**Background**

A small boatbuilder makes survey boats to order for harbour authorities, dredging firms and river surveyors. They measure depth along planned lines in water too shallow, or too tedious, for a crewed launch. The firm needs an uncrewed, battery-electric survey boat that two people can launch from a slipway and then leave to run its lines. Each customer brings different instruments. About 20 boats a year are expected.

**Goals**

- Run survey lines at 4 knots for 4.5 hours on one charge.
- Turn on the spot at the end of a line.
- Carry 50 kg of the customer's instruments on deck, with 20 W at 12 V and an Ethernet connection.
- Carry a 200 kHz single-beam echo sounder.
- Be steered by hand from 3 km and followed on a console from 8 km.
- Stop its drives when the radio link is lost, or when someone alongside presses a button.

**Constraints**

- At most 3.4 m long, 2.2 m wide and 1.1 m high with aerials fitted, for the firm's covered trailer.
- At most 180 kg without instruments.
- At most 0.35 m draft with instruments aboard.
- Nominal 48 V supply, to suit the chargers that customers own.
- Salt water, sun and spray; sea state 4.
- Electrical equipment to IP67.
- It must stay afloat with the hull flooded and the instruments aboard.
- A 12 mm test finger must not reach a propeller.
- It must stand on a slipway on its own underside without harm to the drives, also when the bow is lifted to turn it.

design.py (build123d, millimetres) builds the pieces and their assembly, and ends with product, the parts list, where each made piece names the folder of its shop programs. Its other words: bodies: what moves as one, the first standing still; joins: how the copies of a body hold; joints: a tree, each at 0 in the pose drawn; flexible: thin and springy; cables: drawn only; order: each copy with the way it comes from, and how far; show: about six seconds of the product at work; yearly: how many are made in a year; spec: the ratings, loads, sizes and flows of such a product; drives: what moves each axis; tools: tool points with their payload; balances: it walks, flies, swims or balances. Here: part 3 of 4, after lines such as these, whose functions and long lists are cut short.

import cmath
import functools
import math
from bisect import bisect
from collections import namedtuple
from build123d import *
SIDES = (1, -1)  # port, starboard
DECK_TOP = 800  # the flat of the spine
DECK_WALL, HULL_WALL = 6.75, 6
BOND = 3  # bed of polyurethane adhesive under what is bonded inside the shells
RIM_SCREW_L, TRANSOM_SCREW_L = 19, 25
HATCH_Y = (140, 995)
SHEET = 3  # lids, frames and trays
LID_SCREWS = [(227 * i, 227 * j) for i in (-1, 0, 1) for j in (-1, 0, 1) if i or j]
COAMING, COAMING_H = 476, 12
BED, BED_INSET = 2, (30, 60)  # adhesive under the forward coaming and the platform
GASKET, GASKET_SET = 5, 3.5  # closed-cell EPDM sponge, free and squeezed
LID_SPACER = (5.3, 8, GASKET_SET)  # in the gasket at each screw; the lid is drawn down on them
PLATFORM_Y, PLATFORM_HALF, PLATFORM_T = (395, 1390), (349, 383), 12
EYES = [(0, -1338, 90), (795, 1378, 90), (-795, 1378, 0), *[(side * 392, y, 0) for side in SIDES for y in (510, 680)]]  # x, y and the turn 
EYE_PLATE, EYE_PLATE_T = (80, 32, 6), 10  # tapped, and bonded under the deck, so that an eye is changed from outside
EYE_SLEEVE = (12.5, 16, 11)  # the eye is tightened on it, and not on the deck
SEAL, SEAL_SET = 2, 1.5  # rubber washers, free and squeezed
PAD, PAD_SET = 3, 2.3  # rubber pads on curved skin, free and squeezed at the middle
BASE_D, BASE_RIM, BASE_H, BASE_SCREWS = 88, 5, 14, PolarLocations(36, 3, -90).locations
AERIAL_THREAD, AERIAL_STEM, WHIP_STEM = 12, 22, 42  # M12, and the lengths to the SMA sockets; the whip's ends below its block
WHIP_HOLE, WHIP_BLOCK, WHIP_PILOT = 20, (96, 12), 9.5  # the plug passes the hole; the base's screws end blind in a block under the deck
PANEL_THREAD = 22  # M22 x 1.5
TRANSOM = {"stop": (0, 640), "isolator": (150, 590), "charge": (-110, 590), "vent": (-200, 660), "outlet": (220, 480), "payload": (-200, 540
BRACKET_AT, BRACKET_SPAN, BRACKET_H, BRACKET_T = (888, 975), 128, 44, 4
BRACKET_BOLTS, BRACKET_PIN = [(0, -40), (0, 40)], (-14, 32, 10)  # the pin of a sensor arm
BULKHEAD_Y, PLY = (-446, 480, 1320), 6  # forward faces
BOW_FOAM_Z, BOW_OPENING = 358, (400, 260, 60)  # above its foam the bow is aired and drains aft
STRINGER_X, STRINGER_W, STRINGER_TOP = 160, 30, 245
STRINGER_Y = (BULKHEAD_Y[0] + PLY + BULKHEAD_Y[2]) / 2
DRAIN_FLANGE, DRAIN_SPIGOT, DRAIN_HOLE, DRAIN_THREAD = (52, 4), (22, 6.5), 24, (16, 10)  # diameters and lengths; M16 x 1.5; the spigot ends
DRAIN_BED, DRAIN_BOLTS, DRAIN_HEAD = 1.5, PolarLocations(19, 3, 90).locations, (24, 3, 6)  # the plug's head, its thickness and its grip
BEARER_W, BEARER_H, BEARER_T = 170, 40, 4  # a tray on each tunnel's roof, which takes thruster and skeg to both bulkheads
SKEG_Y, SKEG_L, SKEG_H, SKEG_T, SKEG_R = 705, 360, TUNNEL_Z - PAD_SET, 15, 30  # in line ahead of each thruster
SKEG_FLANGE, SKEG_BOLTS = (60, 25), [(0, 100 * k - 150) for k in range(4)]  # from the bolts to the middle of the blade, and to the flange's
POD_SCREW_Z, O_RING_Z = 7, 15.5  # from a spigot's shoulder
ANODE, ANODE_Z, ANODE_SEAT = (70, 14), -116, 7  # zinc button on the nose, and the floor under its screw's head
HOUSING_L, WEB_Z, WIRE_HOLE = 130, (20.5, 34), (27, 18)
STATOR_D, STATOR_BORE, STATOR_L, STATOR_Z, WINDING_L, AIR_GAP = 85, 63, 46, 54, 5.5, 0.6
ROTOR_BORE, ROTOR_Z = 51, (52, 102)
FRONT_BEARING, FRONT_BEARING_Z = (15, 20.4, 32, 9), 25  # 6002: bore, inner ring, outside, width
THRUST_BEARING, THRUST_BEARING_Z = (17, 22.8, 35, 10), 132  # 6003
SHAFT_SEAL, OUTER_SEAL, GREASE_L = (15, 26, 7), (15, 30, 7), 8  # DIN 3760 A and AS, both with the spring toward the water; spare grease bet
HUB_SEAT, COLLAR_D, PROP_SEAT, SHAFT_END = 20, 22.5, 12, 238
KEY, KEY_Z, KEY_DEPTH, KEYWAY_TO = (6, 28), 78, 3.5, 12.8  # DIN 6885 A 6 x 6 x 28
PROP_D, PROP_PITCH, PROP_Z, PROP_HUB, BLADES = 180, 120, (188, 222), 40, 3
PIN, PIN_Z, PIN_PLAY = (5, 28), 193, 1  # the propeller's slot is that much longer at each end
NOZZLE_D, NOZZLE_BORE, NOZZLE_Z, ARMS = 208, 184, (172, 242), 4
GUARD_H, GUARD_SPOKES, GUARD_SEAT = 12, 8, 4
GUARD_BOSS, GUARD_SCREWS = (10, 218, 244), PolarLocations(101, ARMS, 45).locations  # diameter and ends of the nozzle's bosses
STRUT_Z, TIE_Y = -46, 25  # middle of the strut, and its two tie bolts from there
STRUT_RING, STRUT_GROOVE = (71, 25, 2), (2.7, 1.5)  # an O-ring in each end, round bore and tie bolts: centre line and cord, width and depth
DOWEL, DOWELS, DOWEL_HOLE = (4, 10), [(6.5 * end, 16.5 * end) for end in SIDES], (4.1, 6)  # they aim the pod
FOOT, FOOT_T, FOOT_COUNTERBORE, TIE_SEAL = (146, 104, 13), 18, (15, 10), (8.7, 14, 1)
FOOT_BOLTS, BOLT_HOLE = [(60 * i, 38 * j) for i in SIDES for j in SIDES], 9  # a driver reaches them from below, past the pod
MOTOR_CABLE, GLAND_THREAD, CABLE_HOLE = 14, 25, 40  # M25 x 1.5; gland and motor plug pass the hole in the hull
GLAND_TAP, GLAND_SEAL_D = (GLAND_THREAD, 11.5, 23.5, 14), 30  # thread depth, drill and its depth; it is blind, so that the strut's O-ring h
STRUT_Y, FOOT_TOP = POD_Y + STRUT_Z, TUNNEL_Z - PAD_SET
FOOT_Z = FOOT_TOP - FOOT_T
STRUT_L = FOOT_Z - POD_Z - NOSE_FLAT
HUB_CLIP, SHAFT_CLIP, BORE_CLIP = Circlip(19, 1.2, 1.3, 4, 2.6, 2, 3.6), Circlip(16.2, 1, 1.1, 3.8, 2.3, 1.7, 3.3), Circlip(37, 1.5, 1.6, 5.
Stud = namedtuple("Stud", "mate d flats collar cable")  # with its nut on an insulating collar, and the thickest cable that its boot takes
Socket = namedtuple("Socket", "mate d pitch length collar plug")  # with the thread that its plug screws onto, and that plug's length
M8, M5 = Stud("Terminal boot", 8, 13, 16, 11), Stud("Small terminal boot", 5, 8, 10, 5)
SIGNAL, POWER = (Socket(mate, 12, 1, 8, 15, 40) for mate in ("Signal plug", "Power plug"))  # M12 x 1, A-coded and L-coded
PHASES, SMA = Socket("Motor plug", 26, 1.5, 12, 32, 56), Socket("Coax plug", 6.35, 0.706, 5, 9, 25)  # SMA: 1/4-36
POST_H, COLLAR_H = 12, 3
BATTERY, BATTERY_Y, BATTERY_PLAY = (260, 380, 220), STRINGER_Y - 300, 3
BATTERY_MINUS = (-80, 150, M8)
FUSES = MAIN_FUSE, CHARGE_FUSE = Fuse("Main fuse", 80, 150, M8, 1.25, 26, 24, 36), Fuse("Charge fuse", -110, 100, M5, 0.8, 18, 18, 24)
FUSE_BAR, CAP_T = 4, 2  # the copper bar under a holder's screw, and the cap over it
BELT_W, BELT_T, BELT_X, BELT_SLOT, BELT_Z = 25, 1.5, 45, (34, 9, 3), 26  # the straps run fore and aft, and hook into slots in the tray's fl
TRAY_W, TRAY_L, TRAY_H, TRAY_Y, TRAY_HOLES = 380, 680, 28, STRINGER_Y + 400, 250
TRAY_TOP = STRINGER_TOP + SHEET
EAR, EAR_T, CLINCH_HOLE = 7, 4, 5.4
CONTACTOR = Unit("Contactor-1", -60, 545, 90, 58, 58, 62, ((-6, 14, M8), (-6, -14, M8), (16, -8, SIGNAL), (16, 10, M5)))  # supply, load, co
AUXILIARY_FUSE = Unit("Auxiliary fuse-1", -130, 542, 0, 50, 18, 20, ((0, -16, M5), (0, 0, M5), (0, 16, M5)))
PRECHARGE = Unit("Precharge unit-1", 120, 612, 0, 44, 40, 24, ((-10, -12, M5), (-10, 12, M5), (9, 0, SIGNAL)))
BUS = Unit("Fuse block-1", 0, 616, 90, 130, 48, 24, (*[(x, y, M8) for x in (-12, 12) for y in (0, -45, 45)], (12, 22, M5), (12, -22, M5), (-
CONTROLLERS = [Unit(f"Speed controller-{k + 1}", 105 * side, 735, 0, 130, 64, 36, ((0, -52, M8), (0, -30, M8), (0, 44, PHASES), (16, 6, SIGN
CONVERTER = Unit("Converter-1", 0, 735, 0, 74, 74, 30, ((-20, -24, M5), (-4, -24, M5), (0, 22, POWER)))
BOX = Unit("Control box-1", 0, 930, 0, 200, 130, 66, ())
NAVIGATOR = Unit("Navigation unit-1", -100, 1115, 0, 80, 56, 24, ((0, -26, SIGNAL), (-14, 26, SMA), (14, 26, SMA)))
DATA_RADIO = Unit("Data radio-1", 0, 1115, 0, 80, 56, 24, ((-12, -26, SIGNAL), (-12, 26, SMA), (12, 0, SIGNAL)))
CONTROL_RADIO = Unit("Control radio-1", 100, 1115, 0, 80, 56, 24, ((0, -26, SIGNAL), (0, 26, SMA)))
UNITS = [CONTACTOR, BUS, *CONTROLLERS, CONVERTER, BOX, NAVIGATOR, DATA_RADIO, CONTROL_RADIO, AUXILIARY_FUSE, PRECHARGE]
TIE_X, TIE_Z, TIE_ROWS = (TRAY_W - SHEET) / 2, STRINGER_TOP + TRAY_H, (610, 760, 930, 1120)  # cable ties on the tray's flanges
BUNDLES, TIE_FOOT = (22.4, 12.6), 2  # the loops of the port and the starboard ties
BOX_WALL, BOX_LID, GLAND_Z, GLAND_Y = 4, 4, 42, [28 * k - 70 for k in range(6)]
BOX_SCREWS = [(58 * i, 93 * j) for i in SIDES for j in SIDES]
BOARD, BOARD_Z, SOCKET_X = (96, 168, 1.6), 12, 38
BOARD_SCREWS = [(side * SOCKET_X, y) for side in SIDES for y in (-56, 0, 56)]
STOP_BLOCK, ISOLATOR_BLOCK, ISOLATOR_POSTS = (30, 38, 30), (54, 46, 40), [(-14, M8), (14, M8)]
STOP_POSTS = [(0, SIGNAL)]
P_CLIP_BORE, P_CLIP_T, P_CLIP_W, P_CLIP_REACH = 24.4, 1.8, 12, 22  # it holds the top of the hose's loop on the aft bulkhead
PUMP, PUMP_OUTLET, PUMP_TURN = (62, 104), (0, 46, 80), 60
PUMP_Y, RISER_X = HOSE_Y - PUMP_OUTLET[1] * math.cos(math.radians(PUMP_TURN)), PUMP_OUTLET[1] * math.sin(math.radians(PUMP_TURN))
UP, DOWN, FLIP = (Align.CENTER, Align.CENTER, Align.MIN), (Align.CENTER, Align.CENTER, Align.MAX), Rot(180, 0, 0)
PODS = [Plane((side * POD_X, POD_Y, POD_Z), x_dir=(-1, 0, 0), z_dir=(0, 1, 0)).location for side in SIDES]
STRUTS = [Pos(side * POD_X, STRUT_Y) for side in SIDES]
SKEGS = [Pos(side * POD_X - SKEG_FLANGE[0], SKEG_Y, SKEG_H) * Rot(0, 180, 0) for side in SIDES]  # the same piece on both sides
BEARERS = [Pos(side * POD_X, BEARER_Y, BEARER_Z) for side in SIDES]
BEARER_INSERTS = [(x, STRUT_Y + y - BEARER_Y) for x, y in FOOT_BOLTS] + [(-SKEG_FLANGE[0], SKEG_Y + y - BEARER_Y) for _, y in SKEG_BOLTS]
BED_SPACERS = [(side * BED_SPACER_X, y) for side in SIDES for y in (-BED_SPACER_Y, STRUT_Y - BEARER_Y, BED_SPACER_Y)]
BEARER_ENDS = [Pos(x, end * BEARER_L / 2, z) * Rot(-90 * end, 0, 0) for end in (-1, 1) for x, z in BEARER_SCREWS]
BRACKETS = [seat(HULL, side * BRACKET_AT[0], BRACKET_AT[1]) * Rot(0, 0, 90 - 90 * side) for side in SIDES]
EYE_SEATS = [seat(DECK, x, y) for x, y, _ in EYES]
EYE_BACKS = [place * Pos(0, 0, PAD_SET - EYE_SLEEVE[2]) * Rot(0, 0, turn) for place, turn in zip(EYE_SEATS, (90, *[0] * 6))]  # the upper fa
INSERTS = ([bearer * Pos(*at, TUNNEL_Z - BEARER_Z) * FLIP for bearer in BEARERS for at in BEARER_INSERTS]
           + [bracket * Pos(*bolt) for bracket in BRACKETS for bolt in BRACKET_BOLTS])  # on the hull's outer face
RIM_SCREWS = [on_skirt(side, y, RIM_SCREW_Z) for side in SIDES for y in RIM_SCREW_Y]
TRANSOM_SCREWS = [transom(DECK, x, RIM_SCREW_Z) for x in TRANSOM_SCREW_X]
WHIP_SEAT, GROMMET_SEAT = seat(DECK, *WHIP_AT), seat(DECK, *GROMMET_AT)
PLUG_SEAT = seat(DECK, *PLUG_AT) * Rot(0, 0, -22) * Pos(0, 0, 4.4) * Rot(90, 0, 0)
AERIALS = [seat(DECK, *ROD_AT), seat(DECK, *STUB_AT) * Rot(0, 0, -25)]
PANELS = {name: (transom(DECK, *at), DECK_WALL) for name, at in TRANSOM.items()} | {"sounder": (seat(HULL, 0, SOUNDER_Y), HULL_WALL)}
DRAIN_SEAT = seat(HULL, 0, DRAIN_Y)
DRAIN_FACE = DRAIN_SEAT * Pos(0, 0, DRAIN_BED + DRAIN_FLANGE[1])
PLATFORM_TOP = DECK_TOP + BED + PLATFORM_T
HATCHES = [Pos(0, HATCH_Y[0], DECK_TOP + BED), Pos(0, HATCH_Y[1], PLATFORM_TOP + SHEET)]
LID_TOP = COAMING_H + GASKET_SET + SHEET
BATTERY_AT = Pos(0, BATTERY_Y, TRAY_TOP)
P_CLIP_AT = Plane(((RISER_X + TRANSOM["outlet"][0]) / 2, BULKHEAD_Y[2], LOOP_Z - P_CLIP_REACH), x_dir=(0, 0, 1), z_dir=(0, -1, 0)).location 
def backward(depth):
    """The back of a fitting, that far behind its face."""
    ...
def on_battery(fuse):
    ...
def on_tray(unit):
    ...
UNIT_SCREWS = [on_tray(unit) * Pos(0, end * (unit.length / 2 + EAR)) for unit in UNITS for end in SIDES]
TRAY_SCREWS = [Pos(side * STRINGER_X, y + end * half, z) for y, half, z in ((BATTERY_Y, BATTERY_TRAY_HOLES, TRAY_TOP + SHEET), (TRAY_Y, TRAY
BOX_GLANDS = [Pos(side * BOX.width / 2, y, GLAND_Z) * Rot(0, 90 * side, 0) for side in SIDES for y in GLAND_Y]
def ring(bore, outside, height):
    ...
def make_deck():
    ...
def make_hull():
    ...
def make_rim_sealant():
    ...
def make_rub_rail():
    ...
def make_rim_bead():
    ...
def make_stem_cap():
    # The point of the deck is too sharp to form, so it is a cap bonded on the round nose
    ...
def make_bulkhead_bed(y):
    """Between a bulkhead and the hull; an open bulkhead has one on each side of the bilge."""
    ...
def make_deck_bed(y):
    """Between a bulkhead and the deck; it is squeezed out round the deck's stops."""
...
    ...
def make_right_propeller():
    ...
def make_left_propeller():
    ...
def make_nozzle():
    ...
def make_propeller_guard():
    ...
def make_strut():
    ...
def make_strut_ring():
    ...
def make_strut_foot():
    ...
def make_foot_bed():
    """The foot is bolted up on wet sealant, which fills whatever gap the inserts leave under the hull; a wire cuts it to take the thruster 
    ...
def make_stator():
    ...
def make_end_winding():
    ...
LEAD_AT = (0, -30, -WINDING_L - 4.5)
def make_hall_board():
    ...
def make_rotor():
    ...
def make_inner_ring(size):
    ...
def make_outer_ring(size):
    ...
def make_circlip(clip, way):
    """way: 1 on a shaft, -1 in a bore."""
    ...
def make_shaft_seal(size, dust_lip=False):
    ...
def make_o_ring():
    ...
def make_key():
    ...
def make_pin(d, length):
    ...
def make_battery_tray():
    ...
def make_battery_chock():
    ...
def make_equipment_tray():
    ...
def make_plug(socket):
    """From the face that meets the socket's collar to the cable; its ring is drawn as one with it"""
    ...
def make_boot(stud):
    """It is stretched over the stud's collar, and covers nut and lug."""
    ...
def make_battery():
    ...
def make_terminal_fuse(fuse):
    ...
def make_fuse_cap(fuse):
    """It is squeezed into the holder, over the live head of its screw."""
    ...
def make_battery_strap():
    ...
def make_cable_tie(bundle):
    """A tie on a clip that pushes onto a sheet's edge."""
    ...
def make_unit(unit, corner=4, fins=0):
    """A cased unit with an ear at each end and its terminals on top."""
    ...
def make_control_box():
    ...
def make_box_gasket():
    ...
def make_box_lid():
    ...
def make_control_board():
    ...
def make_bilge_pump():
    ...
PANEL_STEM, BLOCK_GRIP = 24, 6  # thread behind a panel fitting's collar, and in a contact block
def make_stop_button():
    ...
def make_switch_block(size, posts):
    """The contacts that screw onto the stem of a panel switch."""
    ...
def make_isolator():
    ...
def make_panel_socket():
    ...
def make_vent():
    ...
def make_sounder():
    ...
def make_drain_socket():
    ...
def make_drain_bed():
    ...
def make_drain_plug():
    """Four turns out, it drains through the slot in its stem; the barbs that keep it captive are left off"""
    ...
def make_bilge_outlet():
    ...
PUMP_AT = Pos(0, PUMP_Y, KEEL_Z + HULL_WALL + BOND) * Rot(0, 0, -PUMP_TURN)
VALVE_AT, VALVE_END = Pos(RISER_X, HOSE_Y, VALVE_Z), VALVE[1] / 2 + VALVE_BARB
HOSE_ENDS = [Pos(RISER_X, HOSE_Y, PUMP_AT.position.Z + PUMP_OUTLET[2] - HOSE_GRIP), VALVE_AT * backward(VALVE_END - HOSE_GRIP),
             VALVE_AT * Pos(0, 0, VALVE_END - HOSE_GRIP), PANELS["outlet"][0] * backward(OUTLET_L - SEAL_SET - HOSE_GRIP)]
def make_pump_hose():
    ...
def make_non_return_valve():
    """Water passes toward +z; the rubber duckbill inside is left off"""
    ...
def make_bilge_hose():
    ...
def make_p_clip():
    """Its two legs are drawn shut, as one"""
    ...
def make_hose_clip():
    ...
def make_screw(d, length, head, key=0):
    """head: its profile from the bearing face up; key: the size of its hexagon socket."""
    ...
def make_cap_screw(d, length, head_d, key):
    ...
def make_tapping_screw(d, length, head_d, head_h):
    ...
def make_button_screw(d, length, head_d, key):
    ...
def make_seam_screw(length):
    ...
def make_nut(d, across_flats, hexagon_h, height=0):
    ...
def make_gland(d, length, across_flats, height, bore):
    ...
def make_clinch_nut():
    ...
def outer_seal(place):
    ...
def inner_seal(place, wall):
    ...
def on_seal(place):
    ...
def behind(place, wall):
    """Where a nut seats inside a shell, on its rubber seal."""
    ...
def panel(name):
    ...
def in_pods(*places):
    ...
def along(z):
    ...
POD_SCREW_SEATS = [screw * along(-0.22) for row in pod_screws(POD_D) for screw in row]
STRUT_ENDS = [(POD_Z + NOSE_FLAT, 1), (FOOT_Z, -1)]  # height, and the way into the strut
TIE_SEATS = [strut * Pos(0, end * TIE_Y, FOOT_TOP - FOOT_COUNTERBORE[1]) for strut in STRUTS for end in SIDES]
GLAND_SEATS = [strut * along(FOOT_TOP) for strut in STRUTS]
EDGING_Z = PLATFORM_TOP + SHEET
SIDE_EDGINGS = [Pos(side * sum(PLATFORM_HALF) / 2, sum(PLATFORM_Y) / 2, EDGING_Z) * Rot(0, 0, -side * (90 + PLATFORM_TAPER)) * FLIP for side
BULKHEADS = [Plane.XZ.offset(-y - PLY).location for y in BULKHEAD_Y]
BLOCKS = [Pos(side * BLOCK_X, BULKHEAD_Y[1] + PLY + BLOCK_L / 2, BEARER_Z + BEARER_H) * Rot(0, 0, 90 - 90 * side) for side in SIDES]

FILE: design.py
STRINGERS = [Pos(side * STRINGER_X, STRINGER_Y, STRINGER_TOP) * Rot(0, 0, 90 - 90 * side) for side in SIDES]
BOX_AT = on_tray(BOX)
ANTENNA_SEALS = [*[seal for place in AERIALS for seal in (outer_seal(place), inner_seal(place, DECK_WALL))], outer_seal(BASE_TOP)]
Terminal = namedtuple("Terminal", "host place kind")
TERMINALS = [Terminal("loose lead", PLUG_SEAT * along(COLLAR_H + SMA.plug) * FLIP, SMA),
             *[Terminal(unit.name, on_tray(unit) * Pos(x, y, unit.height), kind) for unit in UNITS for x, y, kind in unit.posts],
             Terminal("Battery-1", BATTERY_AT * Pos(*BATTERY_MINUS[:2], BATTERY[2]), BATTERY_MINUS[2]),
             *[Terminal(f"{fuse.name}-1", on_battery(fuse) * Pos(0, -fuse.reach, fuse.height), fuse.stud) for fuse in FUSES],
             *[Terminal("Stop button contacts-1", panel("stop") * Pos(x, 0) * backward(PANEL_STEM + STOP_BLOCK[2]), kind) for x, kind in STOP_POSTS],
             *[Terminal("Isolator contacts-1", panel("isolator") * Pos(x, 0) * backward(PANEL_STEM + ISOLATOR_BLOCK[2]), kind) for x, kind in ISOLATOR_POSTS],
             *[Terminal(name, on_seal(place) * backward(AERIAL_STEM), SMA) for name, place in zip(("Rod antenna-1", "Satellite antenna-1"), AERIALS)],
             Terminal("Whip antenna-1", WHIP_AT_BASE * backward(WHIP_STEM), SMA)]


def mates(kind):
    """Where the boots or the plugs of one kind sit."""
    return [terminal.place * along(COLLAR_H * isinstance(kind, Socket)) for terminal in TERMINALS if terminal.kind == kind]


if __name__ == "__main__":
    stringer, stringer_bed, buoyancy_block = make_stringer(), make_stringer_bed(), make_buoyancy_block()
    hatch_bed, coaming, lid_gasket, lid, lid_frame, lid_mat = make_hatch_bed(), make_coaming(), make_lid_gasket(), make_lid(), make_lid_frame(), make_lid_mat()
    side_edging, eye_bolt, eye_plate, stern_eye_bed, lashing_eye_bed, side_bracket, bracket_pad = make_side_edging(), make_eye_bolt(), make_eye_plate(), make_eye_bed(1), make_eye_bed(3), make_side_bracket(), make_bracket_pad()
    middle_bed, aft_bed = (make_bulkhead_bed(y) for y in BULKHEAD_Y[1:])
    bearer, bearer_bed, hull_insert, skeg, skeg_pad = make_bearer(), make_bearer_bed(), make_hull_insert(), make_skeg(), make_skeg_pad()
    pod_nose, motor_housing, pod_tail, propeller_shaft, rotor_hub, nozzle = make_pod_nose(), make_motor_housing(), make_pod_tail(), make_propeller_shaft(), make_rotor_hub(), make_nozzle()
    strut, strut_foot, foot_bed, backing_plate, backing_plate_bed = make_strut(), make_strut_foot(), make_foot_bed(), make_backing_plate(), make_backing_plate_bed()
    anode, propeller_guard, strut_ring, dowel, cross_pin = make_anode(), make_propeller_guard(), make_strut_ring(), make_pin(*DOWEL), make_pin(*PIN)
    stator, end_winding, hall_board, rotor, key = make_stator(), make_end_winding(), make_hall_board(), make_rotor(), make_key()
    front_inner, front_outer = make_inner_ring(FRONT_BEARING), make_outer_ring(FRONT_BEARING)
    thrust_inner, thrust_outer = make_inner_ring(THRUST_BEARING), make_outer_ring(THRUST_BEARING)
    hub_circlip, shaft_circlip, bore_circlip = make_circlip(HUB_CLIP, 1), make_circlip(SHAFT_CLIP, 1), make_circlip(BORE_CLIP, -1)
    shaft_seal, outer_shaft_seal, grease = make_shaft_seal(SHAFT_SEAL), make_shaft_seal(OUTER_SEAL, True), ring(SHAFT_SEAL[0] + 0.2, SHAFT_SEAL[1], GREASE_L)
    o_ring, battery_strap, battery_chock, speed_controller = make_o_ring(), make_battery_strap(), make_battery_chock(), make_unit(CONTROLLERS[0], fins=5)
    pod_screw, drain_bolt = (make_screw(4, length, [(4, -2.48), (8.96, 0)], 2.5) for length in (12, 20))
    button_screw, rim_screw, transom_screw = make_button_screw(5, 20, 9.5, 3), make_seam_screw(RIM_SCREW_L), make_seam_screw(TRANSOM_SCREW_L)
    bed_spacer, drain_washer, drain_nut = make_bed_spacer(), ring(4.3, 9, 0.8), make_nut(4, 7, 3.2, 5)
    tie_bolt, anode_screw, unit_screw = make_cap_screw(8, 100, 13, 6), make_cap_screw(6, 20, 10, 5), make_cap_screw(4, 10, 7, 3)
    tapping_screw, box_screw, board_screw = make_tapping_screw(4.2, 19, 8, 3.5), make_tapping_screw(2.9, 13, 5.5, 2.4), make_tapping_screw(2.9, 9.5, 5.5, 2.4)
    base_screw, hose_clip, panel_socket = make_tapping_screw(4.2, 25, 8, 3.5), make_hose_clip(), make_panel_socket()
    port_tie, starboard_tie = (make_cable_tie(bundle) for bundle in BUNDLES)
    foot_bolt, skeg_bolt, short_bolt = (make_button_screw(8, length, 14, 5) for length in (30, 30, 20))
    propeller_nut, panel_nut, antenna_nut, clinch_nut = make_nut(10, 16, 8.4, 11.4), make_nut(PANEL_THREAD, 30, 7), make_nut(AERIAL_THREAD, 18, 6), make_clinch_nut()
    propeller_washer, lid_spacer, eye_sleeve, tie_seal = ring(10.5, 20, 2), ring(*LID_SPACER), ring(*EYE_SLEEVE), ring(*TIE_SEAL)
    eye_seal, antenna_seal, panel_seal, gland_seal = ring(EYE_SLEEVE[1], 30, PAD), ring(AERIAL_THREAD, 18, SEAL), ring(PANEL_THREAD, 32, SEAL), ring(GLAND_THREAD, GLAND_SEAL_D, SEAL)
    motor_gland, box_gland = make_gland(GLAND_THREAD, 10, 30, 29, MOTOR_CABLE), make_gland(12, 8, 15, 22, 6)
    boot, small_boot, m12_plug, motor_plug, coax_plug = make_boot(M8), make_boot(M5), make_plug(SIGNAL), make_plug(PHASES), make_plug(SMA)
    assembly = Compound(children=[
        make_hull(),  # Hull-1
        make_deck(),  # Deck-1
        make_rim_sealant(),  # Rim sealant-1
        *[place * along(-0.2) * rim_screw for place in RIM_SCREWS],  # Rim screw
        *[place * along(-0.2) * transom_screw for place in TRANSOM_SCREWS],  # Transom screw
        make_rub_rail(),  # Rub rail-1
        make_rim_bead(),  # Rim bead-1
        make_stem_cap(),  # Stem cap-1
        BULKHEADS[0] * make_collision_bulkhead(),  # Collision bulkhead-1
        BULKHEADS[1] * make_middle_bulkhead(),  # Middle bulkhead-1
        BULKHEADS[2] * make_aft_bulkhead(),  # Aft bulkhead-1
        BULKHEADS[0] * along(PLY / 2) * make_bulkhead_bed(BULKHEAD_Y[0]),  # Collision bulkhead bed-1
        *[BULKHEADS[1] * along(PLY / 2) * Rot(0, turn, 0) * middle_bed for turn in (0, 180)],  # Middle bulkhead bed
        *[BULKHEADS[2] * along(PLY / 2) * Rot(0, turn, 0) * aft_bed for turn in (0, 180)],  # Aft bulkhead bed
        BULKHEADS[0] * along(PLY / 2) * make_deck_bed(BULKHEAD_Y[0]),  # Forward deck bed-1
        BULKHEADS[1] * along(PLY / 2) * make_deck_bed(BULKHEAD_Y[1]),  # Middle deck bed-1
        BULKHEADS[2] * along(PLY / 2) * make_deck_bed(BULKHEAD_Y[2]),  # Aft deck bed-1
        *[place * bearer for place in BEARERS],  # Bearer
        *[place * along(-BOND) * bearer_bed for place in BEARERS],  # Bearer bed
        *[place * Pos(*at) * bed_spacer for place in BEARERS for at in BED_SPACERS],  # Bed spacer
        *[place * end * along(PLY) * tapping_screw for place in BEARERS for end in BEARER_ENDS],  # Bulkhead screw
        *[place * along(PAD_SET) * FLIP * hull_insert for place in INSERTS],  # Hull insert
        *[place * stringer for place in STRINGERS],  # Stringer
        *[place * stringer_bed for place in STRINGERS],  # Stringer bed
        *[place * buoyancy_block for place in BLOCKS],  # Buoyancy block
        make_bow_foam(),  # Bow foam-1
        make_float_foam(1),  # Port float foam-1
        make_float_foam(-1),  # Starboard float foam-1

        *[Pos(0, y, DECK_TOP) * hatch_bed for y in HATCH_Y],  # Hatch bed
        Pos(0, HATCH_Y[1], DECK_TOP) * make_platform_bed(),  # Platform bed-1
        Pos(0, HATCH_Y[1], DECK_TOP + BED) * make_platform(),  # Platform-1
        Pos(0, HATCH_Y[1], PLATFORM_TOP) * make_platform_flange(),  # Platform flange-1
        Pos(0, HATCH_Y[1], PLATFORM_TOP) * make_platform_mat(),  # Platform mat-1
        *[place * side_edging for place in SIDE_EDGINGS],  # Side edging
        Pos(0, PLATFORM_Y[0], EDGING_Z) * Rot(0, 180, 0) * make_front_edging(),  # Front edging-1
        Pos(0, PLATFORM_Y[1], EDGING_Z) * FLIP * make_aft_edging(),  # Aft edging-1
        *[hatch * coaming for hatch in HATCHES],  # Coaming
        *[hatch * along(COAMING_H) * lid_gasket for hatch in HATCHES],  # Lid gasket
        *[hatch * Pos(x, y, COAMING_H) * lid_spacer for hatch in HATCHES for x, y in LID_SCREWS],  # Lid spacer
        *[hatch * along(LID_TOP) * FLIP * lid for hatch in HATCHES],  # Lid
        *[hatch * along(LID_TOP) * lid_frame for hatch in HATCHES],  # Lid frame
        *[hatch * along(LID_TOP) * lid_mat for hatch in HATCHES],  # Lid mat
        *[hatch * Pos(x, y, LID_TOP + SHEET) * button_screw for hatch in HATCHES for x, y in LID_SCREWS],  # Lid screw, nylon patch

        *[place * along(PAD_SET) * Rot(0, 0, eye[2]) * eye_bolt for place, eye in zip(EYE_SEATS, EYES)],  # Eye bolt
        *[place * along(PAD_SET - PAD) * eye_seal for place in EYE_SEATS],  # Eye seal
        *[place * eye_sleeve for place in EYE_BACKS],  # Eye sleeve
        *[place * along(-EYE_PLATE_T) * eye_plate for place in EYE_BACKS],  # Eye plate
        EYE_BACKS[0] * make_eye_bed(0),  # Bow eye bed-1
        *[place * stern_eye_bed for place in EYE_BACKS[1:3]],  # Stern eye bed
        *[place * lashing_eye_bed for place in EYE_BACKS[3:]],  # Lashing eye bed
        make_tow_strap(),  # Tow strap-1
        make_antenna_block_bed(),  # Antenna block bed-1

        UNDER_WHIP * along(-WHIP_BLOCK[1]) * make_antenna_block(),  # Antenna block-1
        WHIP_SEAT * along(GASKET_SET - GASKET) * make_antenna_pad(),  # Antenna pad-1
        WHIP_SEAT * along(GASKET_SET) * make_antenna_base(),  # Antenna base-1
        *[WHIP_SEAT * screw * along(GASKET_SET + BASE_RIM) * base_screw for screw in BASE_SCREWS],  # Base screw
        WHIP_AT_BASE * make_whip_antenna(),  # Whip antenna-1
        on_seal(AERIALS[0]) * make_rod_antenna(),  # Rod antenna-1
        on_seal(AERIALS[1]) * make_stub_antenna(),  # Satellite antenna-1
        *[place * antenna_seal for place in ANTENNA_SEALS],  # Antenna seal
        *[behind(place, DECK_WALL) * antenna_nut for place in AERIALS],  # Antenna nut
        GROMMET_SEAT * make_grommet(),  # Grommet-1
        *[bracket * along(PAD_SET - PAD) * bracket_pad for bracket in BRACKETS],  # Bracket pad
        *[bracket * along(PAD_SET) * side_bracket for bracket in BRACKETS],  # Side bracket
        *[bracket * Pos(*bolt, PAD_SET + BRACKET_T) * short_bolt for bracket in BRACKETS for bolt in BRACKET_BOLTS],  # Bracket bolt, nylon patch
        *[place * backing_plate_bed for place in BACKINGS],  # Backing plate bed
        *[place * along(-BEARER_T) * backing_plate for place in BACKINGS],  # Backing plate

        panel("stop") * make_stop_button(),  # Stop button-1
        panel("stop") * make_switch_block(STOP_BLOCK, STOP_POSTS),  # Stop button contacts-1
        panel("isolator") * make_isolator(),  # Isolator switch-1
        panel("isolator") * make_switch_block(ISOLATOR_BLOCK, ISOLATOR_POSTS),  # Isolator contacts-1
        panel("charge") * panel_socket,  # Charge socket-1
        panel("payload") * panel_socket,  # Payload socket-1
        panel("vent") * make_vent(),  # Vent-1
        panel("sounder") * make_sounder(),  # Echo sounder-1
        panel("outlet") * make_bilge_outlet(),  # Bilge outlet-1
        *[seal * panel_seal for place, wall in PANELS.values() for seal in (outer_seal(place), inner_seal(place, wall))],  # Panel seal
        *[behind(place, wall) * panel_nut for place, wall in PANELS.values()],  # Panel nut
        DRAIN_SEAT * make_drain_bed(),  # Drain bed-1
        DRAIN_FACE * make_drain_socket(),  # Drain socket-1
        outer_seal(DRAIN_FACE) * ring(DRAIN_THREAD[0], DRAIN_HEAD[0], SEAL),  # Drain seal-1
        on_seal(DRAIN_FACE) * make_drain_plug(),  # Drain plug-1
        *[DRAIN_FACE * bolt * along(-0.22) * drain_bolt for bolt in DRAIN_BOLTS],  # Drain bolt
        *[DRAIN_SEAT * bolt * backward(HULL_WALL) * drain_washer for bolt in DRAIN_BOLTS],  # Drain washer
        *[DRAIN_SEAT * bolt * backward(HULL_WALL + 0.8) * drain_nut for bolt in DRAIN_BOLTS],  # Drain nut
        PUMP_AT * FLIP * ring(20, PUMP[0], BOND),  # Pump bed-1
        PUMP_AT * make_bilge_pump(),  # Bilge pump-1
        HOSE_ENDS[0] * make_pump_hose(),  # Pump hose-1
        VALVE_AT * make_non_return_valve(),  # Non-return valve-1
        make_bilge_hose(),  # Bilge hose-1
        *[place * along(4) * hose_clip for place in HOSE_ENDS],  # Hose clip
        P_CLIP_AT * make_p_clip(),  # P-clip-1
        P_CLIP_AT * along(2 * P_CLIP_T) * button_screw,  # P-clip screw-1
        P_CLIP_AT * backward(PLY) * ring(5.3, 10, 1),  # P-clip washer-1
        P_CLIP_AT * backward(PLY + 1) * make_nut(5, 8, 4.7, 6.2),  # P-clip nut-1

        *[pod * pod_nose for pod in PODS],  # Pod nose
        *[place * anode for place in in_pods(ANODE_AT)],  # Anode
        *[place * anode_screw for place in in_pods(ANODE_AT * along(ANODE_SEAT))],  # Anode screw
        *[pod * motor_housing for pod in PODS],  # Motor housing
        *[pod * pod_tail for pod in PODS],  # Pod tail
        *[place * o_ring for place in in_pods(along(O_RING_Z), along(HOUSING_L - O_RING_Z))],  # O-ring
        *[place * pod_screw for place in in_pods(*POD_SCREW_SEATS)],  # Pod screw, thread lock
        *[place * stator for place in in_pods(along(STATOR_Z))],  # Motor stator
        *[place * end_winding for place in in_pods(along(STATOR_Z) * FLIP, along(STATOR_Z + STATOR_L))],  # Motor winding
        *[place * hall_board for place in in_pods(along(STATOR_Z))],  # Motor Hall sensors
        *[place * rotor for place in in_pods(along(ROTOR_Z[0]))],  # Motor rotor
        *[pod * rotor_hub for pod in PODS],  # Rotor hub
        *[pod * propeller_shaft for pod in PODS],  # Propeller shaft
        *[place * key for place in in_pods(Location((HUB_SEAT / 2 - KEY_DEPTH, 0, KEY_Z), (0, 90, 0)))],  # Key
        *[place * hub_circlip for place in in_pods(along(ROTOR_Z[0] - HUB_CLIP.thickness))],  # Hub circlip
        *[place * front_inner for place in in_pods(along(FRONT_BEARING_Z))],  # Front bearing inner ring
        *[place * front_outer for place in in_pods(along(FRONT_BEARING_Z))],  # Front bearing outer ring
        *[place * thrust_inner for place in in_pods(along(THRUST_BEARING_Z))],  # Thrust bearing inner ring
        *[place * thrust_outer for place in in_pods(along(THRUST_BEARING_Z))],  # Thrust bearing outer ring
        *[place * shaft_circlip for place in in_pods(along(THRUST_END))],  # Shaft circlip
        *[place * bore_circlip for place in in_pods(along(THRUST_BEARING_Z - BORE_CLIP.thickness))],  # Bore circlip
        *[place * shaft_seal for place in in_pods(along(SEAL_Z))],  # Shaft seal
        *[place * grease for place in in_pods(along(OUTER_SEAL_Z - GREASE_L))],  # Seal grease
        *[place * outer_shaft_seal for place in in_pods(along(OUTER_SEAL_Z))],  # Outer shaft seal
        *[place * cross_pin for place in in_pods(Location((-PIN[1] / 2, 0, PIN_Z), (0, 90, 0)))],  # Cross pin
        PODS[0] * make_left_propeller(),  # Left-hand propeller-1
        PODS[1] * make_right_propeller(),  # Right-hand propeller-1
        *[place * propeller_washer for place in in_pods(along(PROP_Z[1]))],  # Propeller washer
        *[place * propeller_nut for place in in_pods(along(PROP_Z[1] + 2))],  # Propeller nut
        *[pod * nozzle for pod in PODS],  # Nozzle
        *[pod * propeller_guard for pod in PODS],  # Propeller guard
        *[place * along(GUARD_BOSS[2] + GUARD_SEAT) * tapping_screw for place in in_pods(*GUARD_SCREWS)],  # Guard screw
        *[place * along(FOOT_Z - STRUT_L) * strut for place in STRUTS],  # Strut
        *[place * along(z + way * (STRUT_GROOVE[1] - STRUT_RING[2] / 2)) * strut_ring for place in STRUTS for z, way in STRUT_ENDS],  # Strut O-ring
        *[place * Pos(way * x, y, z - DOWEL[1] / 2) * dowel for place in STRUTS for z, way in STRUT_ENDS for x, y in DOWELS],  # Strut dowel
        *[place * along(FOOT_Z) * strut_foot for place in STRUTS],  # Strut foot
        *[place * tie_seal for place in TIE_SEATS],  # Tie bolt seal
        *[place * along(TIE_SEAL[2]) * tie_bolt for place in TIE_SEATS],  # Tie bolt, thread lock
        *[outer_seal(place) * gland_seal for place in GLAND_SEATS],  # Motor gland seal
        *[on_seal(place) * motor_gland for place in GLAND_SEATS],  # Motor gland
        *[place * along(FOOT_TOP) * foot_bed for place in STRUTS],  # Foot bed
        *[place * Pos(*bolt, FOOT_Z) * FLIP * foot_bolt for place in STRUTS for bolt in FOOT_BOLTS],  # Foot bolt, nylon patch
        *[place * skeg for place in SKEGS],  # Skeg
        *[place * along(-PAD) * skeg_pad for place in SKEGS],  # Skeg pad
        *[place * Pos(*bolt, SKEG_T) * skeg_bolt for place in SKEGS for bolt in SKEG_BOLTS],  # Skeg bolt, nylon patch

        Pos(0, BATTERY_Y, STRINGER_TOP) * make_battery_tray(),  # Battery tray-1
        *[BATTERY_AT * Rot(0, 0, turn) * Pos(STRINGER_X, 0) * battery_chock for turn in (0, 180)],  # Battery chock
        BATTERY_AT * make_battery(),  # Battery-1
        *[BATTERY_AT * Pos(side * BELT_X, 0) * battery_strap for side in SIDES],  # Battery strap
        on_battery(MAIN_FUSE) * make_terminal_fuse(MAIN_FUSE),  # Main fuse-1
        on_battery(MAIN_FUSE) * along(FUSE_BAR) * make_cap_screw(8, 16, 13, 6),  # Main fuse screw, nylon patch-1
        on_battery(MAIN_FUSE) * along(MAIN_FUSE.height) * make_fuse_cap(MAIN_FUSE),  # Main fuse cap-1
        on_battery(CHARGE_FUSE) * make_terminal_fuse(CHARGE_FUSE),  # Charge fuse-1
        on_battery(CHARGE_FUSE) * along(FUSE_BAR) * make_cap_screw(5, 12, 8.5, 4),  # Charge fuse screw, nylon patch-1
        on_battery(CHARGE_FUSE) * along(CHARGE_FUSE.height) * make_fuse_cap(CHARGE_FUSE),  # Charge fuse cap-1
        Pos(0, TRAY_Y, STRINGER_TOP) * make_equipment_tray(),  # Equipment tray-1
        *[place * tapping_screw for place in TRAY_SCREWS],  # Tray screw
        *[place * along(-SHEET) * FLIP * clinch_nut for place in UNIT_SCREWS],  # Clinch nut
        *[place * along(EAR_T) * unit_screw for place in UNIT_SCREWS],  # Unit screw, nylon patch
        on_tray(AUXILIARY_FUSE) * make_unit(AUXILIARY_FUSE),  # Auxiliary fuse-1
        on_tray(PRECHARGE) * make_unit(PRECHARGE),  # Precharge unit-1
        *[Pos(TIE_X, y, TIE_Z) * port_tie for y in TIE_ROWS],  # Port cable tie
        *[Pos(-TIE_X, y, TIE_Z) * starboard_tie for y in TIE_ROWS],  # Starboard cable tie
        on_tray(CONTACTOR) * make_unit(CONTACTOR, 28),  # Contactor-1
        on_tray(BUS) * make_unit(BUS),  # Fuse block-1
        *[on_tray(unit) * speed_controller for unit in CONTROLLERS],  # Speed controller
        on_tray(CONVERTER) * make_unit(CONVERTER, fins=4),  # Converter-1
        on_tray(NAVIGATOR) * make_unit(NAVIGATOR),  # Navigation unit-1
        on_tray(DATA_RADIO) * make_unit(DATA_RADIO, fins=3),  # Data radio-1
        on_tray(CONTROL_RADIO) * make_unit(CONTROL_RADIO),  # Control radio-1
        *[place * boot for place in mates(M8)],  # Terminal boot
        *[place * small_boot for place in mates(M5)],  # Small terminal boot
        *[place * m12_plug for place in mates(SIGNAL)],  # Signal plug
        *[place * m12_plug for place in mates(POWER)],  # Power plug
        *[place * motor_plug for place in mates(PHASES)],  # Motor plug
        *[place * coax_plug for place in mates(SMA)],  # Coax plug
        BOX_AT * make_control_box(),  # Control box-1
        BOX_AT * along(BOX.height) * make_box_gasket(),  # Control box gasket-1
        BOX_AT * along(BOX.height + SEAL_SET) * make_box_lid(),  # Control box lid-1
        *[BOX_AT * Pos(*at, BOX.height + SEAL_SET + BOX_LID) * box_screw for at in BOX_SCREWS],  # Box screw
        *[BOX_AT * place * box_gland for place in BOX_GLANDS],  # Box gland
        BOX_AT * along(BOARD_Z) * make_control_board(),  # Control board-1
        *[BOX_AT * Pos(*at, BOARD_Z + BOARD[2]) * board_screw for at in BOARD_SCREWS],  # Board screw
    ])


# ================================================================ cables
# The lugs under the boots, and the plugs in the sockets of the control board, are left off
def cable(d, finish, *corners):
    """A cable along straight runs between the corners, each rounded to a little over three diameters."""
    points = [Vector(corner) for corner in corners]
    ways = [(b - a).normalized() for a, b in zip(points, points[1:])]
    through = [(points[0], ways[0])]
    for corner, before, after in zip(points[1:], ways, ways[1:]):
        reach = 3.3 * d * math.tan(math.radians(before.get_angle(after)) / 2)
        through += [(corner - before * reach, before), (corner + after * reach, after)]
    through.append((points[-1], ways[-1]))
    return {"d": d, "finish": finish, "through": [["hull", [round(v, 1) for v in point], [round(v, 3) for v in way]] for point, way in through]}


def spot(place, x=0, y=0, z=0):
    return tuple((place * Pos(x, y, z)).position)


def over(x, y, height):
    """A point at that height over the equipment tray."""
    return x, y, TRAY_TOP + height


def lead(host, k, run):
    """The two corners of a cable that leaves a terminal straight, and turns that far from the unit's face."""
    _, place, kind = [terminal for terminal in TERMINALS if terminal.host == host][k]
    return spot(place, z=POST_H if isinstance(kind, Stud) else COLLAR_H + kind.plug), spot(place, z=run)


def post(unit, k, height):
    return lead(unit.name, k, height - unit.height)


def socket(side, k, lane, height=0):
    """From a socket of the control board out through its gland, and up to a height."""
    y = BOX.y + GLAND_Y[k]
    corners = over(side * SOCKET_X, y, BOARD_Z + BOARD[2]), over(side * SOCKET_X, y, GLAND_Z), over(side * lane, y, GLAND_Z), over(side * lane, y, height)
    return corners if height else corners[:-1]


def into(place, depth, run, x=0):
    """The two corners of a cable that goes straight into the back of a fitting."""
    return spot(place, x, 0, -depth - run), spot(place, x, 0, -depth)


def tied(side, x, z, start, end):
    """The two corners of a run through the ties of one side, that far from the middle of their loops."""
    return [(side * (TIE_X + x), y, TIE_Z + TIE_FOOT + BUNDLES[SIDES.index(side)] / 2 + 0.2 + z) for y in (start, end)]


def motor_cable(k, height=150):
    side, pod = SIDES[k], PODS[k]
    return cable(MOTOR_CABLE, BLACK, *post(CONTROLLERS[k], 2, height), over(side * 330, STRUT_Y, height), spot(STRUTS[k], z=TRAY_TOP + height),
                 spot(pod, 0, -12, STRUT_Z), spot(pod * along(STATOR_Z), *LEAD_AT))


RED, BLACK, GREY, TAN = "red plastic", "black rubber", "grey plastic", "#c9a46a plastic"
PORT, STARBOARD = SIDES

# Supply rails
#   51.2 V (48 V nominal), 48 A rated and 116 A peak: battery with its 150 A protection board -> 125 A main fuse, on its plus terminal -> 150 A isolator -> 200 A contactor
#     -> fuse block, all on 25 mm2; the minus goes straight to the block.
#   51.2 V, 24 A rated and 58 A peak a side: fuse block, a 63 A fuse a side -> each speed controller, on 10 mm2.
#   51.2 V, 1.5 A: contactor's supply tap -> 7.5 A auxiliary fuse -> converter, on 1.5 mm2, so that it stays on when the drives are cut.
#   51.2 V, 2.7 A at most: auxiliary fuse -> precharge relay and its 22 ohms -> 5 A way of the fuse block, on 1.5 mm2. It charges the controllers in half a second.
#   58.4 V, 15 A: charge socket -> 20 A charge fuse, on the battery's charge terminal, and back through the minus bar, on 4 mm2.
#   12 V, 5.3 A: converter, 15 A -> control board J1, on 1.5 mm2. Behind its 10 A fuse each load has a fuse of its own, so that no fault of one stops the others.
#   3.3 V, 0.05 A: regulator on the control board.
# Loads and inputs
#   Motors, 24 A rated and 60 A peak: three phases on 6 mm2, five Hall cores and two for the winding's thermistor in one cable with a plug, from their speed controllers,
#     which cut back a hot motor, and take pulses from J2 (port) and J7 (starboard).
#   Precharge relay, 0.05 A: J3 and Q2. Contactor coil, 0.7 A: J4 and Q3, which opens a second after the radio is lost. Both coils are fed through the stop button on J5.
#   The third core of J3 brings back the fuse block's voltage: the contactor closes only on a charged bus, and a bus that stays up when it is open is reported, and stops the pulses.
#   Bilge pump, 1.5 A: J6, behind a 3 A blade fuse, switched by Q4. Echo sounder J8, navigation unit J9, data radio J10 and control radio J11 each get 12 V and a serial line.
#   Payload socket, 2 A: 12 V from J12, behind a 3 A blade fuse, and Ethernet from the data radio.
#   Antennas: whip on the control radio, rod on the data radio, satellite antenna and the loose lead for a second one on the navigation unit.
CABLES = [
    cable(11, RED, *lead("Main fuse-1", 0, 115), *tied(PORT, 5.6, 0, 545, 1165), *lead("Isolator contacts-1", 0, 100)[::-1]),
    cable(11, RED, *post(CONTACTOR, 0, 175), over(110, 530, 175), *tied(PORT, -5.6, 0, 570, 1165), *lead("Isolator contacts-1", 1, 100)[::-1]),
    cable(11, RED, *post(CONTACTOR, 1, 130), *post(BUS, 0, 130)[::-1]),
    cable(11, BLACK, *lead("Battery-1", 0, 70), *post(BUS, 3, 215)[::-1]),
    *[cable(7.5, RED, *post(BUS, 1 + k, 90), *post(CONTROLLERS[k], 0, 90)[::-1]) for k in (0, 1)],
    *[cable(7.5, BLACK, *post(BUS, 4 + k, 90), *post(CONTROLLERS[k], 1, 90)[::-1]) for k in (0, 1)],
    *[motor_cable(k) for k in (0, 1)],
    cable(3, RED, *post(CONTACTOR, 3, 96), *post(AUXILIARY_FUSE, 1, 96)[::-1]),
    cable(3, RED, *post(AUXILIARY_FUSE, 2, 104), over(-60, 660, 104), *post(CONVERTER, 0, 70)[::-1]),
    cable(3, BLACK, *post(BUS, 6, 66), *post(CONVERTER, 1, 66)[::-1]),
    cable(3, RED, *post(AUXILIARY_FUSE, 0, 72), over(-80, 508, 72), over(-10, 508, 72), *post(PRECHARGE, 0, 72)[::-1]),
    cable(3, RED, *post(PRECHARGE, 1, 64), over(80, 618, 64), over(45, 584, 64), *post(BUS, 8, 64)[::-1]),
    cable(6, BLACK, *socket(PORT, 0, 110, 105), *post(CONVERTER, 2, 105)[::-1]),
    cable(4, GREY, *socket(PORT, 1, 138, 100), over(138, 770, 100), *post(CONTROLLERS[0], 3, 100)[::-1]),
    cable(4, GREY, *socket(PORT, 2, 150, 105), over(150, 670, 105), *post(PRECHARGE, 2, 105)[::-1]),
    cable(4, GREY, *socket(PORT, 3, 160, 122), over(160, 720, 122), over(-40, 668, 122), *post(CONTACTOR, 2, 122)[::-1]),
    cable(4, GREY, *socket(PORT, 4, 160, 110), over(130, 1220, 110), *lead("Stop button contacts-1", 0, 90)[::-1]),
    cable(5, BLACK, *socket(PORT, 5, 148), over(148, PUMP_Y - 30, 55), over(0, PUMP_Y, 55), spot(PUMP_AT, z=PUMP[1])),
    cable(4, GREY, *socket(STARBOARD, 0, 106, 100), over(-78, 800, 100), *post(CONTROLLERS[1], 3, 100)[::-1]),
    cable(5, GREY, *socket(STARBOARD, 1, 160), *tied(STARBOARD, -2.6, -2.6, 840, 560), over(-160, 510, 75), over(-60, 440, 75), *into(panel("sounder"), 34, 80)),
    cable(4, GREY, *socket(STARBOARD, 2, 145, 90), over(-145, 1040, 90), *post(NAVIGATOR, 0, 90)[::-1]),
    cable(4, GREY, *socket(STARBOARD, 3, 130, 105), over(-130, 1030, 105), *post(DATA_RADIO, 0, 105)[::-1]),
    cable(4, GREY, *socket(STARBOARD, 4, 118, 90), *post(CONTROL_RADIO, 0, 90)[::-1]),
    cable(5, BLACK, *socket(STARBOARD, 5, 106), over(-106, 1045, 42), over(-150, 1080, 60), over(-150, 1230, 100), *into(panel("payload"), 36, 90, -4)),
    cable(5, GREY, *post(DATA_RADIO, 2, 130), *into(panel("payload"), 36, 130, 4)),
    cable(5, BLACK, *post(CONTROL_RADIO, 1, 72), over(-130, 1245, 72), *tied(STARBOARD, 2.6, -2.6, 1215, 550), over(-195, 500, 80), (-235, 300, 380), (-200, -330, 380), (-130, -480, 372),
          (-170, -680, BOW_FOAM_Z + 3), (60, -860, BOW_FOAM_Z + 3), *lead("Whip antenna-1", 0, 70)[::-1]),  # with slack to lift the whip's base off the deck
    cable(5, BLACK, *post(DATA_RADIO, 1, 90), (-300, 1300, 370), *lead("Rod antenna-1", 0, 120)[::-1]),
    cable(4, BLACK, *post(NAVIGATOR, 1, 190), (-385, 1000, 450), (-385, 900, 660), *lead("Satellite antenna-1", 0, 70)[::-1]),
    cable(4, TAN, *post(NAVIGATOR, 2, 215), (-370, 760, 480), (-230, 540, 660), (-230, 430, 660), spot(GROMMET_SEAT, z=-90), spot(GROMMET_SEAT, z=18),
          (-428, 318, 812), (-452, 314, 798), (-474, 310, 774), (-492, 306, 746), (-520, 299, 700), (-556, 283, 640), spot(PLUG_SEAT, z=-16), spot(PLUG_SEAT)),
    cable(5, RED, *lead("Charge fuse-1", 0, 55), (-150, 330, 520), *tied(STARBOARD, -2.6, 2.6, 585, 1150), *into(panel("charge"), 36, 90, -4)),
    cable(5, BLACK, *post(BUS, 7, 140), over(-60, 690, 140), over(-195, 660, 110), *tied(STARBOARD, 2.6, 2.6, 715, 1150), *into(panel("charge"), 36, 90, 4)),
]


# ================================================================ product
def made(folder, material, finish):
    return {"folder": folder, "material": material, "finish": finish}


def bought(name, material, finish, grams, *threads):
    return {"bought": name, "material": material, "finish": finish, "grams": grams} | ({"threads": list(threads)} if threads else {})


def stainless(name):
    return {"bought": name, "material": "stainless steel 316", "finish": "stainless steel"}


def thread(male, d, pitch, z0, z1, place=Pos()):
    return {"male": male, "d": d, "pitch": pitch, "from": spot(place, z=z0), "to": spot(place, z=z1)}


def socket_threads(posts, place):
    """The threads of the sockets among the terminals (x, y, kind) on the face of a bought unit."""
    return [thread(True, kind.d, kind.pitch, COLLAR_H, COLLAR_H + kind.length, place * Pos(x, y)) for x, y, kind in posts if isinstance(kind, Socket)]


def cased(name, material, finish, grams, unit):
    return bought(name, material, finish, grams, *socket_threads(unit.posts, along(unit.height)))


def plug(name, material, finish, grams, socket):
    return bought(name, material, finish, grams, thread(False, socket.d, socket.pitch, 0, socket.length + 1))


def seam_screw(length, grams):
    return bought(f"countersunk tapping screw ISO 7050 4.2 x {length}, stainless A4", "stainless steel 316", "stainless steel", grams, thread(True, 4.2, -1.4, -length, -2))


def copies(name, count, group=0):
    """Names of that many copies; with a group, of the next so many."""
    return [f"{name}-{group * count + k + 1}" for k in range(count)]


def put(names, way, travel, **words):
    return {"put": [names] if isinstance(names, str) else names, "from": [round(v, 4) for v in way], "travel": travel} | words


def poured(*names):
    return {"put": list(names), "in_place": "poured"}


def out_of(place, way=1):
    return Plane(place).z_dir * way


ABOVE, BELOW, AHEAD, ASTERN = (0, 0, 1), (0, 0, -1), (0, -1, 0), (0, 1, 0)
PROPELLERS = ("Left-hand propeller-1", "Right-hand propeller-1")
SHAFTS = ("port propeller", "starboard propeller")
TURNING = ("Propeller shaft", "Rotor hub", "Motor rotor", "Key", "Hub circlip", "Shaft circlip", "Front bearing inner ring", "Thrust bearing inner ring", "Cross pin", "Propeller washer", "Propeller nut")
FITTINGS = dict(zip(PANELS, ("Stop button-1", "Isolator switch-1", "Charge socket-1", "Vent-1", "Bilge outlet-1", "Payload socket-1", "Echo sounder-1")))
TIES = [*copies("Port cable tie", len(TIE_ROWS)), *copies("Starboard cable tie", len(TIE_ROWS))]
ON_TRAY = [unit.name for unit in UNITS if unit != BOX]
MATES = {f"{terminal.kind.mate}-{k + 1}": terminal for kind in (M8, M5, SIGNAL, POWER, PHASES, SMA) for k, terminal in enumerate(t for t in TERMINALS if t.kind == kind)}
EDGINGS = [*copies("Side edging", 2), "Front edging-1", "Aft edging-1"]
BULKHEAD_NAMES = ["Collision bulkhead-1", "Middle bulkhead-1", "Aft bulkhead-1"]
BULKHEAD_BEDS = [["Collision bulkhead bed-1"], copies("Middle bulkhead bed", 2), copies("Aft bulkhead bed", 2)]
DECK_BEDS = ["Forward deck bed-1", "Middle deck bed-1", "Aft deck bed-1"]
EYE_BEDS = ["Bow eye bed-1", *copies("Stern eye bed", 2), *copies("Lashing eye bed", 4)]
HOSES = {"Pump hose-1": ("Bilge pump-1", "Non-return valve-1"), "Bilge hose-1": ("Non-return valve-1", "Bilge outlet-1")}
FLOAT_FOAMS = ["Port float foam-1", "Starboard float foam-1"]
# Each plate inside the hull, with the inserts that are pressed into it.
PLATES = ({f"Bearer-{k + 1}": copies("Hull insert", len(BEARER_INSERTS), k) for k in (0, 1)}
          | {f"Backing plate-{k + 1}": copies("Hull insert", len(BRACKET_BOLTS), len(BEARER_INSERTS) + k) for k in (0, 1)})
SPACERS = {f"Bearer-{k + 1}": copies("Bed spacer", len(BED_SPACERS), k) for k in (0, 1)}


def connect(*hosts):
    """Puts the boots and plugs on units whose terminals all point one way."""
    names = [name for name, terminal in MATES.items() if terminal.host in hosts]
    return put(names, out_of(MATES[names[0]].place), 30)


def plate_steps(name, inward):
    steps = [{"put": [name]}, put(PLATES[name], inward, 30), *[put(spacers, BELOW, 10) for bearer, spacers in SPACERS.items() if bearer == name]]
    return [{"group": name, "steps": steps}, poured(name.replace("-", " bed-")), put(f"@{name}", inward, 60)]


def pod_screw_steps(k, row):
    names = copies("Pod screw, thread lock", 4, 3 * k + row)
    return [put(name, out_of(PODS[k] * place), 20) for name, place in zip(names, POD_SCREW_SEATS[4 * row:])]


def thruster_steps(k):
    n = k + 1
    rings, strut_rings, dowels = copies("O-ring", 2, k), copies("Strut O-ring", 2, k), copies("Strut dowel", 4, k)
    shaft = [{"put": [f"Propeller shaft-{n}"]}, put([f"Thrust bearing inner ring-{n}", f"Thrust bearing outer ring-{n}"], ASTERN, 120), put(f"Shaft circlip-{n}", ASTERN, 110)]
    stator = [{"put": [f"Motor stator-{n}", *copies("Motor winding", 2, k), f"Motor Hall sensors-{n}"]}]
    rotor = [{"put": [f"Rotor hub-{n}"]}, put(f"Motor rotor-{n}", AHEAD, 60)]
    tail = [{"put": [f"Pod tail-{n}"]}, {"group": f"shaft {n}", "steps": shaft}, put(f"@shaft {n}", AHEAD, 140), put(f"Bore circlip-{n}", AHEAD, 120),
            put(f"Shaft seal-{n}", ASTERN, 80), put(f"Seal grease-{n}", ASTERN, 80), put(f"Outer shaft seal-{n}", ASTERN, 80),
            put(f"Cross pin-{n}", (1, 0, 0), 30),  # pressed while the shaft's end can lie on a V-block
            put(f"Key-{n}", (-1, 0, 0), 20), {"group": f"rotor {n}", "steps": rotor}, put(f"@rotor {n}", AHEAD, 90),
            put(f"Hub circlip-{n}", AHEAD, 40), put([f"Front bearing inner ring-{n}", f"Front bearing outer ring-{n}"], AHEAD, 20), put(rings[1], AHEAD, 110)]
    nose = [{"put": [f"Pod nose-{n}"]}, put(rings[0], ASTERN, 20), put(f"Anode-{n}", AHEAD, 20), put(f"Anode screw-{n}", AHEAD, 30)]
    strut = [{"put": [f"Strut-{n}"]}, put([*dowels[:2], strut_rings[0]], BELOW, 20), put([*dowels[2:], strut_rings[1]], ABOVE, 20)]
    steps = [{"put": [f"Motor housing-{n}"]}, {"group": f"stator {n}", "steps": stator}, put(f"@stator {n}", ASTERN, 100),
             {"group": f"tail {n}", "steps": tail}, put(f"@tail {n}", ASTERN, 120), *pod_screw_steps(k, 1),
             {"group": f"nose {n}", "steps": nose}, put(f"@nose {n}", AHEAD, 40), *pod_screw_steps(k, 0),
             put(f"Nozzle-{n}", ASTERN, 120), *pod_screw_steps(k, 2),
             put(PROPELLERS[k], ASTERN, 70), put(f"Propeller washer-{n}", ASTERN, 30), put(f"Propeller nut-{n}", ASTERN, 30),
             put(f"Propeller guard-{n}", ASTERN, 30), put(copies("Guard screw", ARMS, k), ASTERN, 30),
             {"group": f"strut {n}", "steps": strut}, put(f"@strut {n}", ABOVE, 40), put(f"Strut foot-{n}", ABOVE, 20), put(copies("Tie bolt seal", 2, k), ABOVE, 20),
             put(copies("Tie bolt, thread lock", 2, k), ABOVE, 110), put(f"Motor gland seal-{n}", ABOVE, 20), put(f"Motor gland-{n}", ABOVE, 20)]
    return [{"group": f"thruster {n}", "steps": steps}, poured(f"Foot bed-{n}"), put(f"@thruster {n}", BELOW, 200), put(copies("Foot bolt, nylon patch", 4, k), BELOW, 40),
            put(f"Skeg pad-{n}", BELOW, 20), put(f"Skeg-{n}", BELOW, 270), put(copies("Skeg bolt, nylon patch", 4, k), BELOW, 30)]

def through_steps(place, fitting, seals, nut):
    return [put(seals[0], out_of(place), 20), put(fitting, out_of(place), 70), put(seals[1], out_of(place, -1), 50), put(nut, out_of(place, -1), 50)]


def panel_steps(*names):
    return [step for k, name in enumerate(PANELS) if name in names for step in through_steps(PANELS[name][0], FITTINGS[name], copies("Panel seal", 2, k), f"Panel nut-{k + 1}")]


def bracket_steps(k):
    out = out_of(BRACKETS[k])
    return [put(f"Bracket pad-{k + 1}", out, 20), put(f"Side bracket-{k + 1}", out, 20), put(copies("Bracket bolt, nylon patch", 2, k), out, 70)]


def eye_steps(k):
    return [poured(EYE_BEDS[k]), *[put(f"{name}-{k + 1}", out_of(EYE_SEATS[k], way), 30) for name, way in (("Eye plate", -1), ("Eye sleeve", 1), ("Eye seal", 1), ("Eye bolt", 1))]]


def hatch_steps(k):
    pieces = [f"Coaming-{k + 1}", f"Lid gasket-{k + 1}", copies("Lid spacer", 8, k), f"Lid-{k + 1}", f"Lid frame-{k + 1}", f"Lid mat-{k + 1}", copies("Lid screw, nylon patch", 8, k)]
    return [put(names, ABOVE, 40) for names in pieces]


BOX_STEPS = [{"put": ["Control box-1"]}, put("Control board-1", ABOVE, 70), put(copies("Board screw", len(BOARD_SCREWS)), ABOVE, 70),
             *[put(copies("Box gland", len(GLAND_Y), k), (side, 0, 0), 20) for k, side in enumerate(SIDES)],
             put("Control box gasket-1", ABOVE, 20), put("Control box lid-1", ABOVE, 20), put(copies("Box screw", 4), ABOVE, 20)]
TRAY_STEPS = [{"put": ["Equipment tray-1"]}, put(copies("Clinch nut", len(UNIT_SCREWS)), BELOW, 10), put(ON_TRAY, ABOVE, 90), put(TIES, ABOVE, 20),
              {"group": "control box", "steps": BOX_STEPS}, put("@control box", ABOVE, 90), put(copies("Unit screw, nylon patch", len(UNIT_SCREWS)), ABOVE, 90), connect(*ON_TRAY)]
# The whip is screwed into its base and plugged in before the base goes on the deck.
WHIP_STEPS = [{"put": ["Antenna base-1"]}, put("Antenna seal-5", out_of(WHIP_SEAT), 20), put("Whip antenna-1", out_of(WHIP_SEAT), 60), connect("Whip antenna-1")]
DECK_STEPS = [{"put": ["Deck-1"]}, *[step for k in range(len(EYES)) for step in eye_steps(k)],
              poured("Antenna block bed-1"), put("Antenna block-1", out_of(WHIP_SEAT, -1), 20),
              {"group": "whip", "steps": WHIP_STEPS}, *[put(names, out_of(WHIP_SEAT), 70) for names in ("Antenna pad-1", "@whip", copies("Base screw", 3))],
              *through_steps(AERIALS[0], "Rod antenna-1", copies("Antenna seal", 2), "Antenna nut-1"), connect("Rod antenna-1"),
              *through_steps(AERIALS[1], "Satellite antenna-1", copies("Antenna seal", 2, 1), "Antenna nut-2"), connect("Satellite antenna-1"),
              put("Grommet-1", out_of(GROMMET_SEAT), 20), *panel_steps(*TRANSOM), put(["Stop button contacts-1", "Isolator contacts-1"], out_of(panel("stop"), -1), 30),
              connect("Stop button contacts-1", "Isolator contacts-1")]
DRAIN_STEPS = [poured("Drain bed-1"), *[put(names, way, 30) for names, way in (("Drain socket-1", BELOW), (copies("Drain bolt", 3), BELOW), (copies("Drain washer", 3), ABOVE),
                                                                               (copies("Drain nut", 3), ABOVE), ("Drain seal-1", BELOW), ("Drain plug-1", BELOW))]]
PUMP_STEPS = [poured("Pump bed-1"), put("Bilge pump-1", ABOVE, 300), put("Pump hose-1", ABOVE, 30), {"put": copies("Hose clip", 2), "along": "Pump hose-1"}, put("Non-return valve-1", ABOVE, 30)]
# The loop goes in through the aft hatch, with its clips already on it; washer and nut go through the bulkhead's cut-out.
TO_HATCH = [[0, -250, 0], [0, 0, 350]]
LOOP_STEPS = [{"put": ["Bilge hose-1"], "in_place": "threaded"}, {"put": [*copies("Hose clip", 2, 1), "P-clip-1"], "along": "Bilge hose-1"},
              {"put": ["P-clip screw-1"], "path": TO_HATCH}, *[{"put": [name], "path": [[0, 20, 0], [0, 0, -100], *TO_HATCH]} for name in ("P-clip washer-1", "P-clip nut-1")]]
# Each bed of adhesive is laid just before the piece that it bonds.
ORDER = [{"put": ["Hull-1"]}, poured(*FLOAT_FOAMS), *[step for k in (0, 1) for step in (*plate_steps(f"Bearer-{k + 1}", ABOVE), *plate_steps(f"Backing plate-{k + 1}", out_of(BRACKETS[k], -1)))],
         poured(*copies("Stringer bed", 2)), put(copies("Stringer", 2), ABOVE, 300), poured(*[bed for beds in BULKHEAD_BEDS for bed in beds]), put(BULKHEAD_NAMES, ABOVE, 400),
         *[put(copies("Bulkhead screw", 2, k), (AHEAD, ASTERN)[k % 2], 30) for k in range(4)],
         put(copies("Buoyancy block", 2), ABOVE, 500), poured("Bow foam-1"), *thruster_steps(0), *thruster_steps(1), *bracket_steps(0), *bracket_steps(1),
         *panel_steps("sounder"), *DRAIN_STEPS, *PUMP_STEPS,
         {"group": "equipment", "steps": TRAY_STEPS}, put("@equipment", ABOVE, 650), put("Battery tray-1", ABOVE, 300), put(copies("Battery chock", 2), ABOVE, 60), put(copies("Tray screw", 8), ABOVE, 60),
         {"group": "deck", "steps": DECK_STEPS}, poured(*DECK_BEDS, "Rim sealant-1"), put("@deck", ABOVE, 500),
         *[put(name, out_of(place), 30) for name, place in zip(copies("Rim screw", len(RIM_SCREWS)), RIM_SCREWS)],  # each pilot is drilled through the deck's hole just before its screw
         put(copies("Transom screw", len(TRANSOM_SCREWS)), out_of(TRANSOM_SCREWS[0]), 30),
         *LOOP_STEPS, put("Rub rail-1", ABOVE, 600), put("Rim bead-1", ABOVE, 600), put("Stem cap-1", AHEAD, 60),  # rail and bead come off the roll and are bent round the rim
         put("Battery-1", ABOVE, 650), {"put": copies("Battery strap", 2), "in_place": "tied"},
         *[put([f"{fuse.name}{part}-1" for fuse in FUSES], ABOVE, 40) for part in ("", " screw, nylon patch", " cap")], connect("Battery-1", "Main fuse-1", "Charge fuse-1"),
         poured("Hatch bed-2", "Platform bed-1"), put("Platform-1", ABOVE, 30), *[put(name, ABOVE, 30) for name in (*EDGINGS, "Platform flange-1", "Platform mat-1")], *hatch_steps(1),
         poured("Hatch bed-1"), *hatch_steps(0), put("Coax plug-1", ABOVE, 30), {"put": ["Tow strap-1"], "in_place": "tied"}]
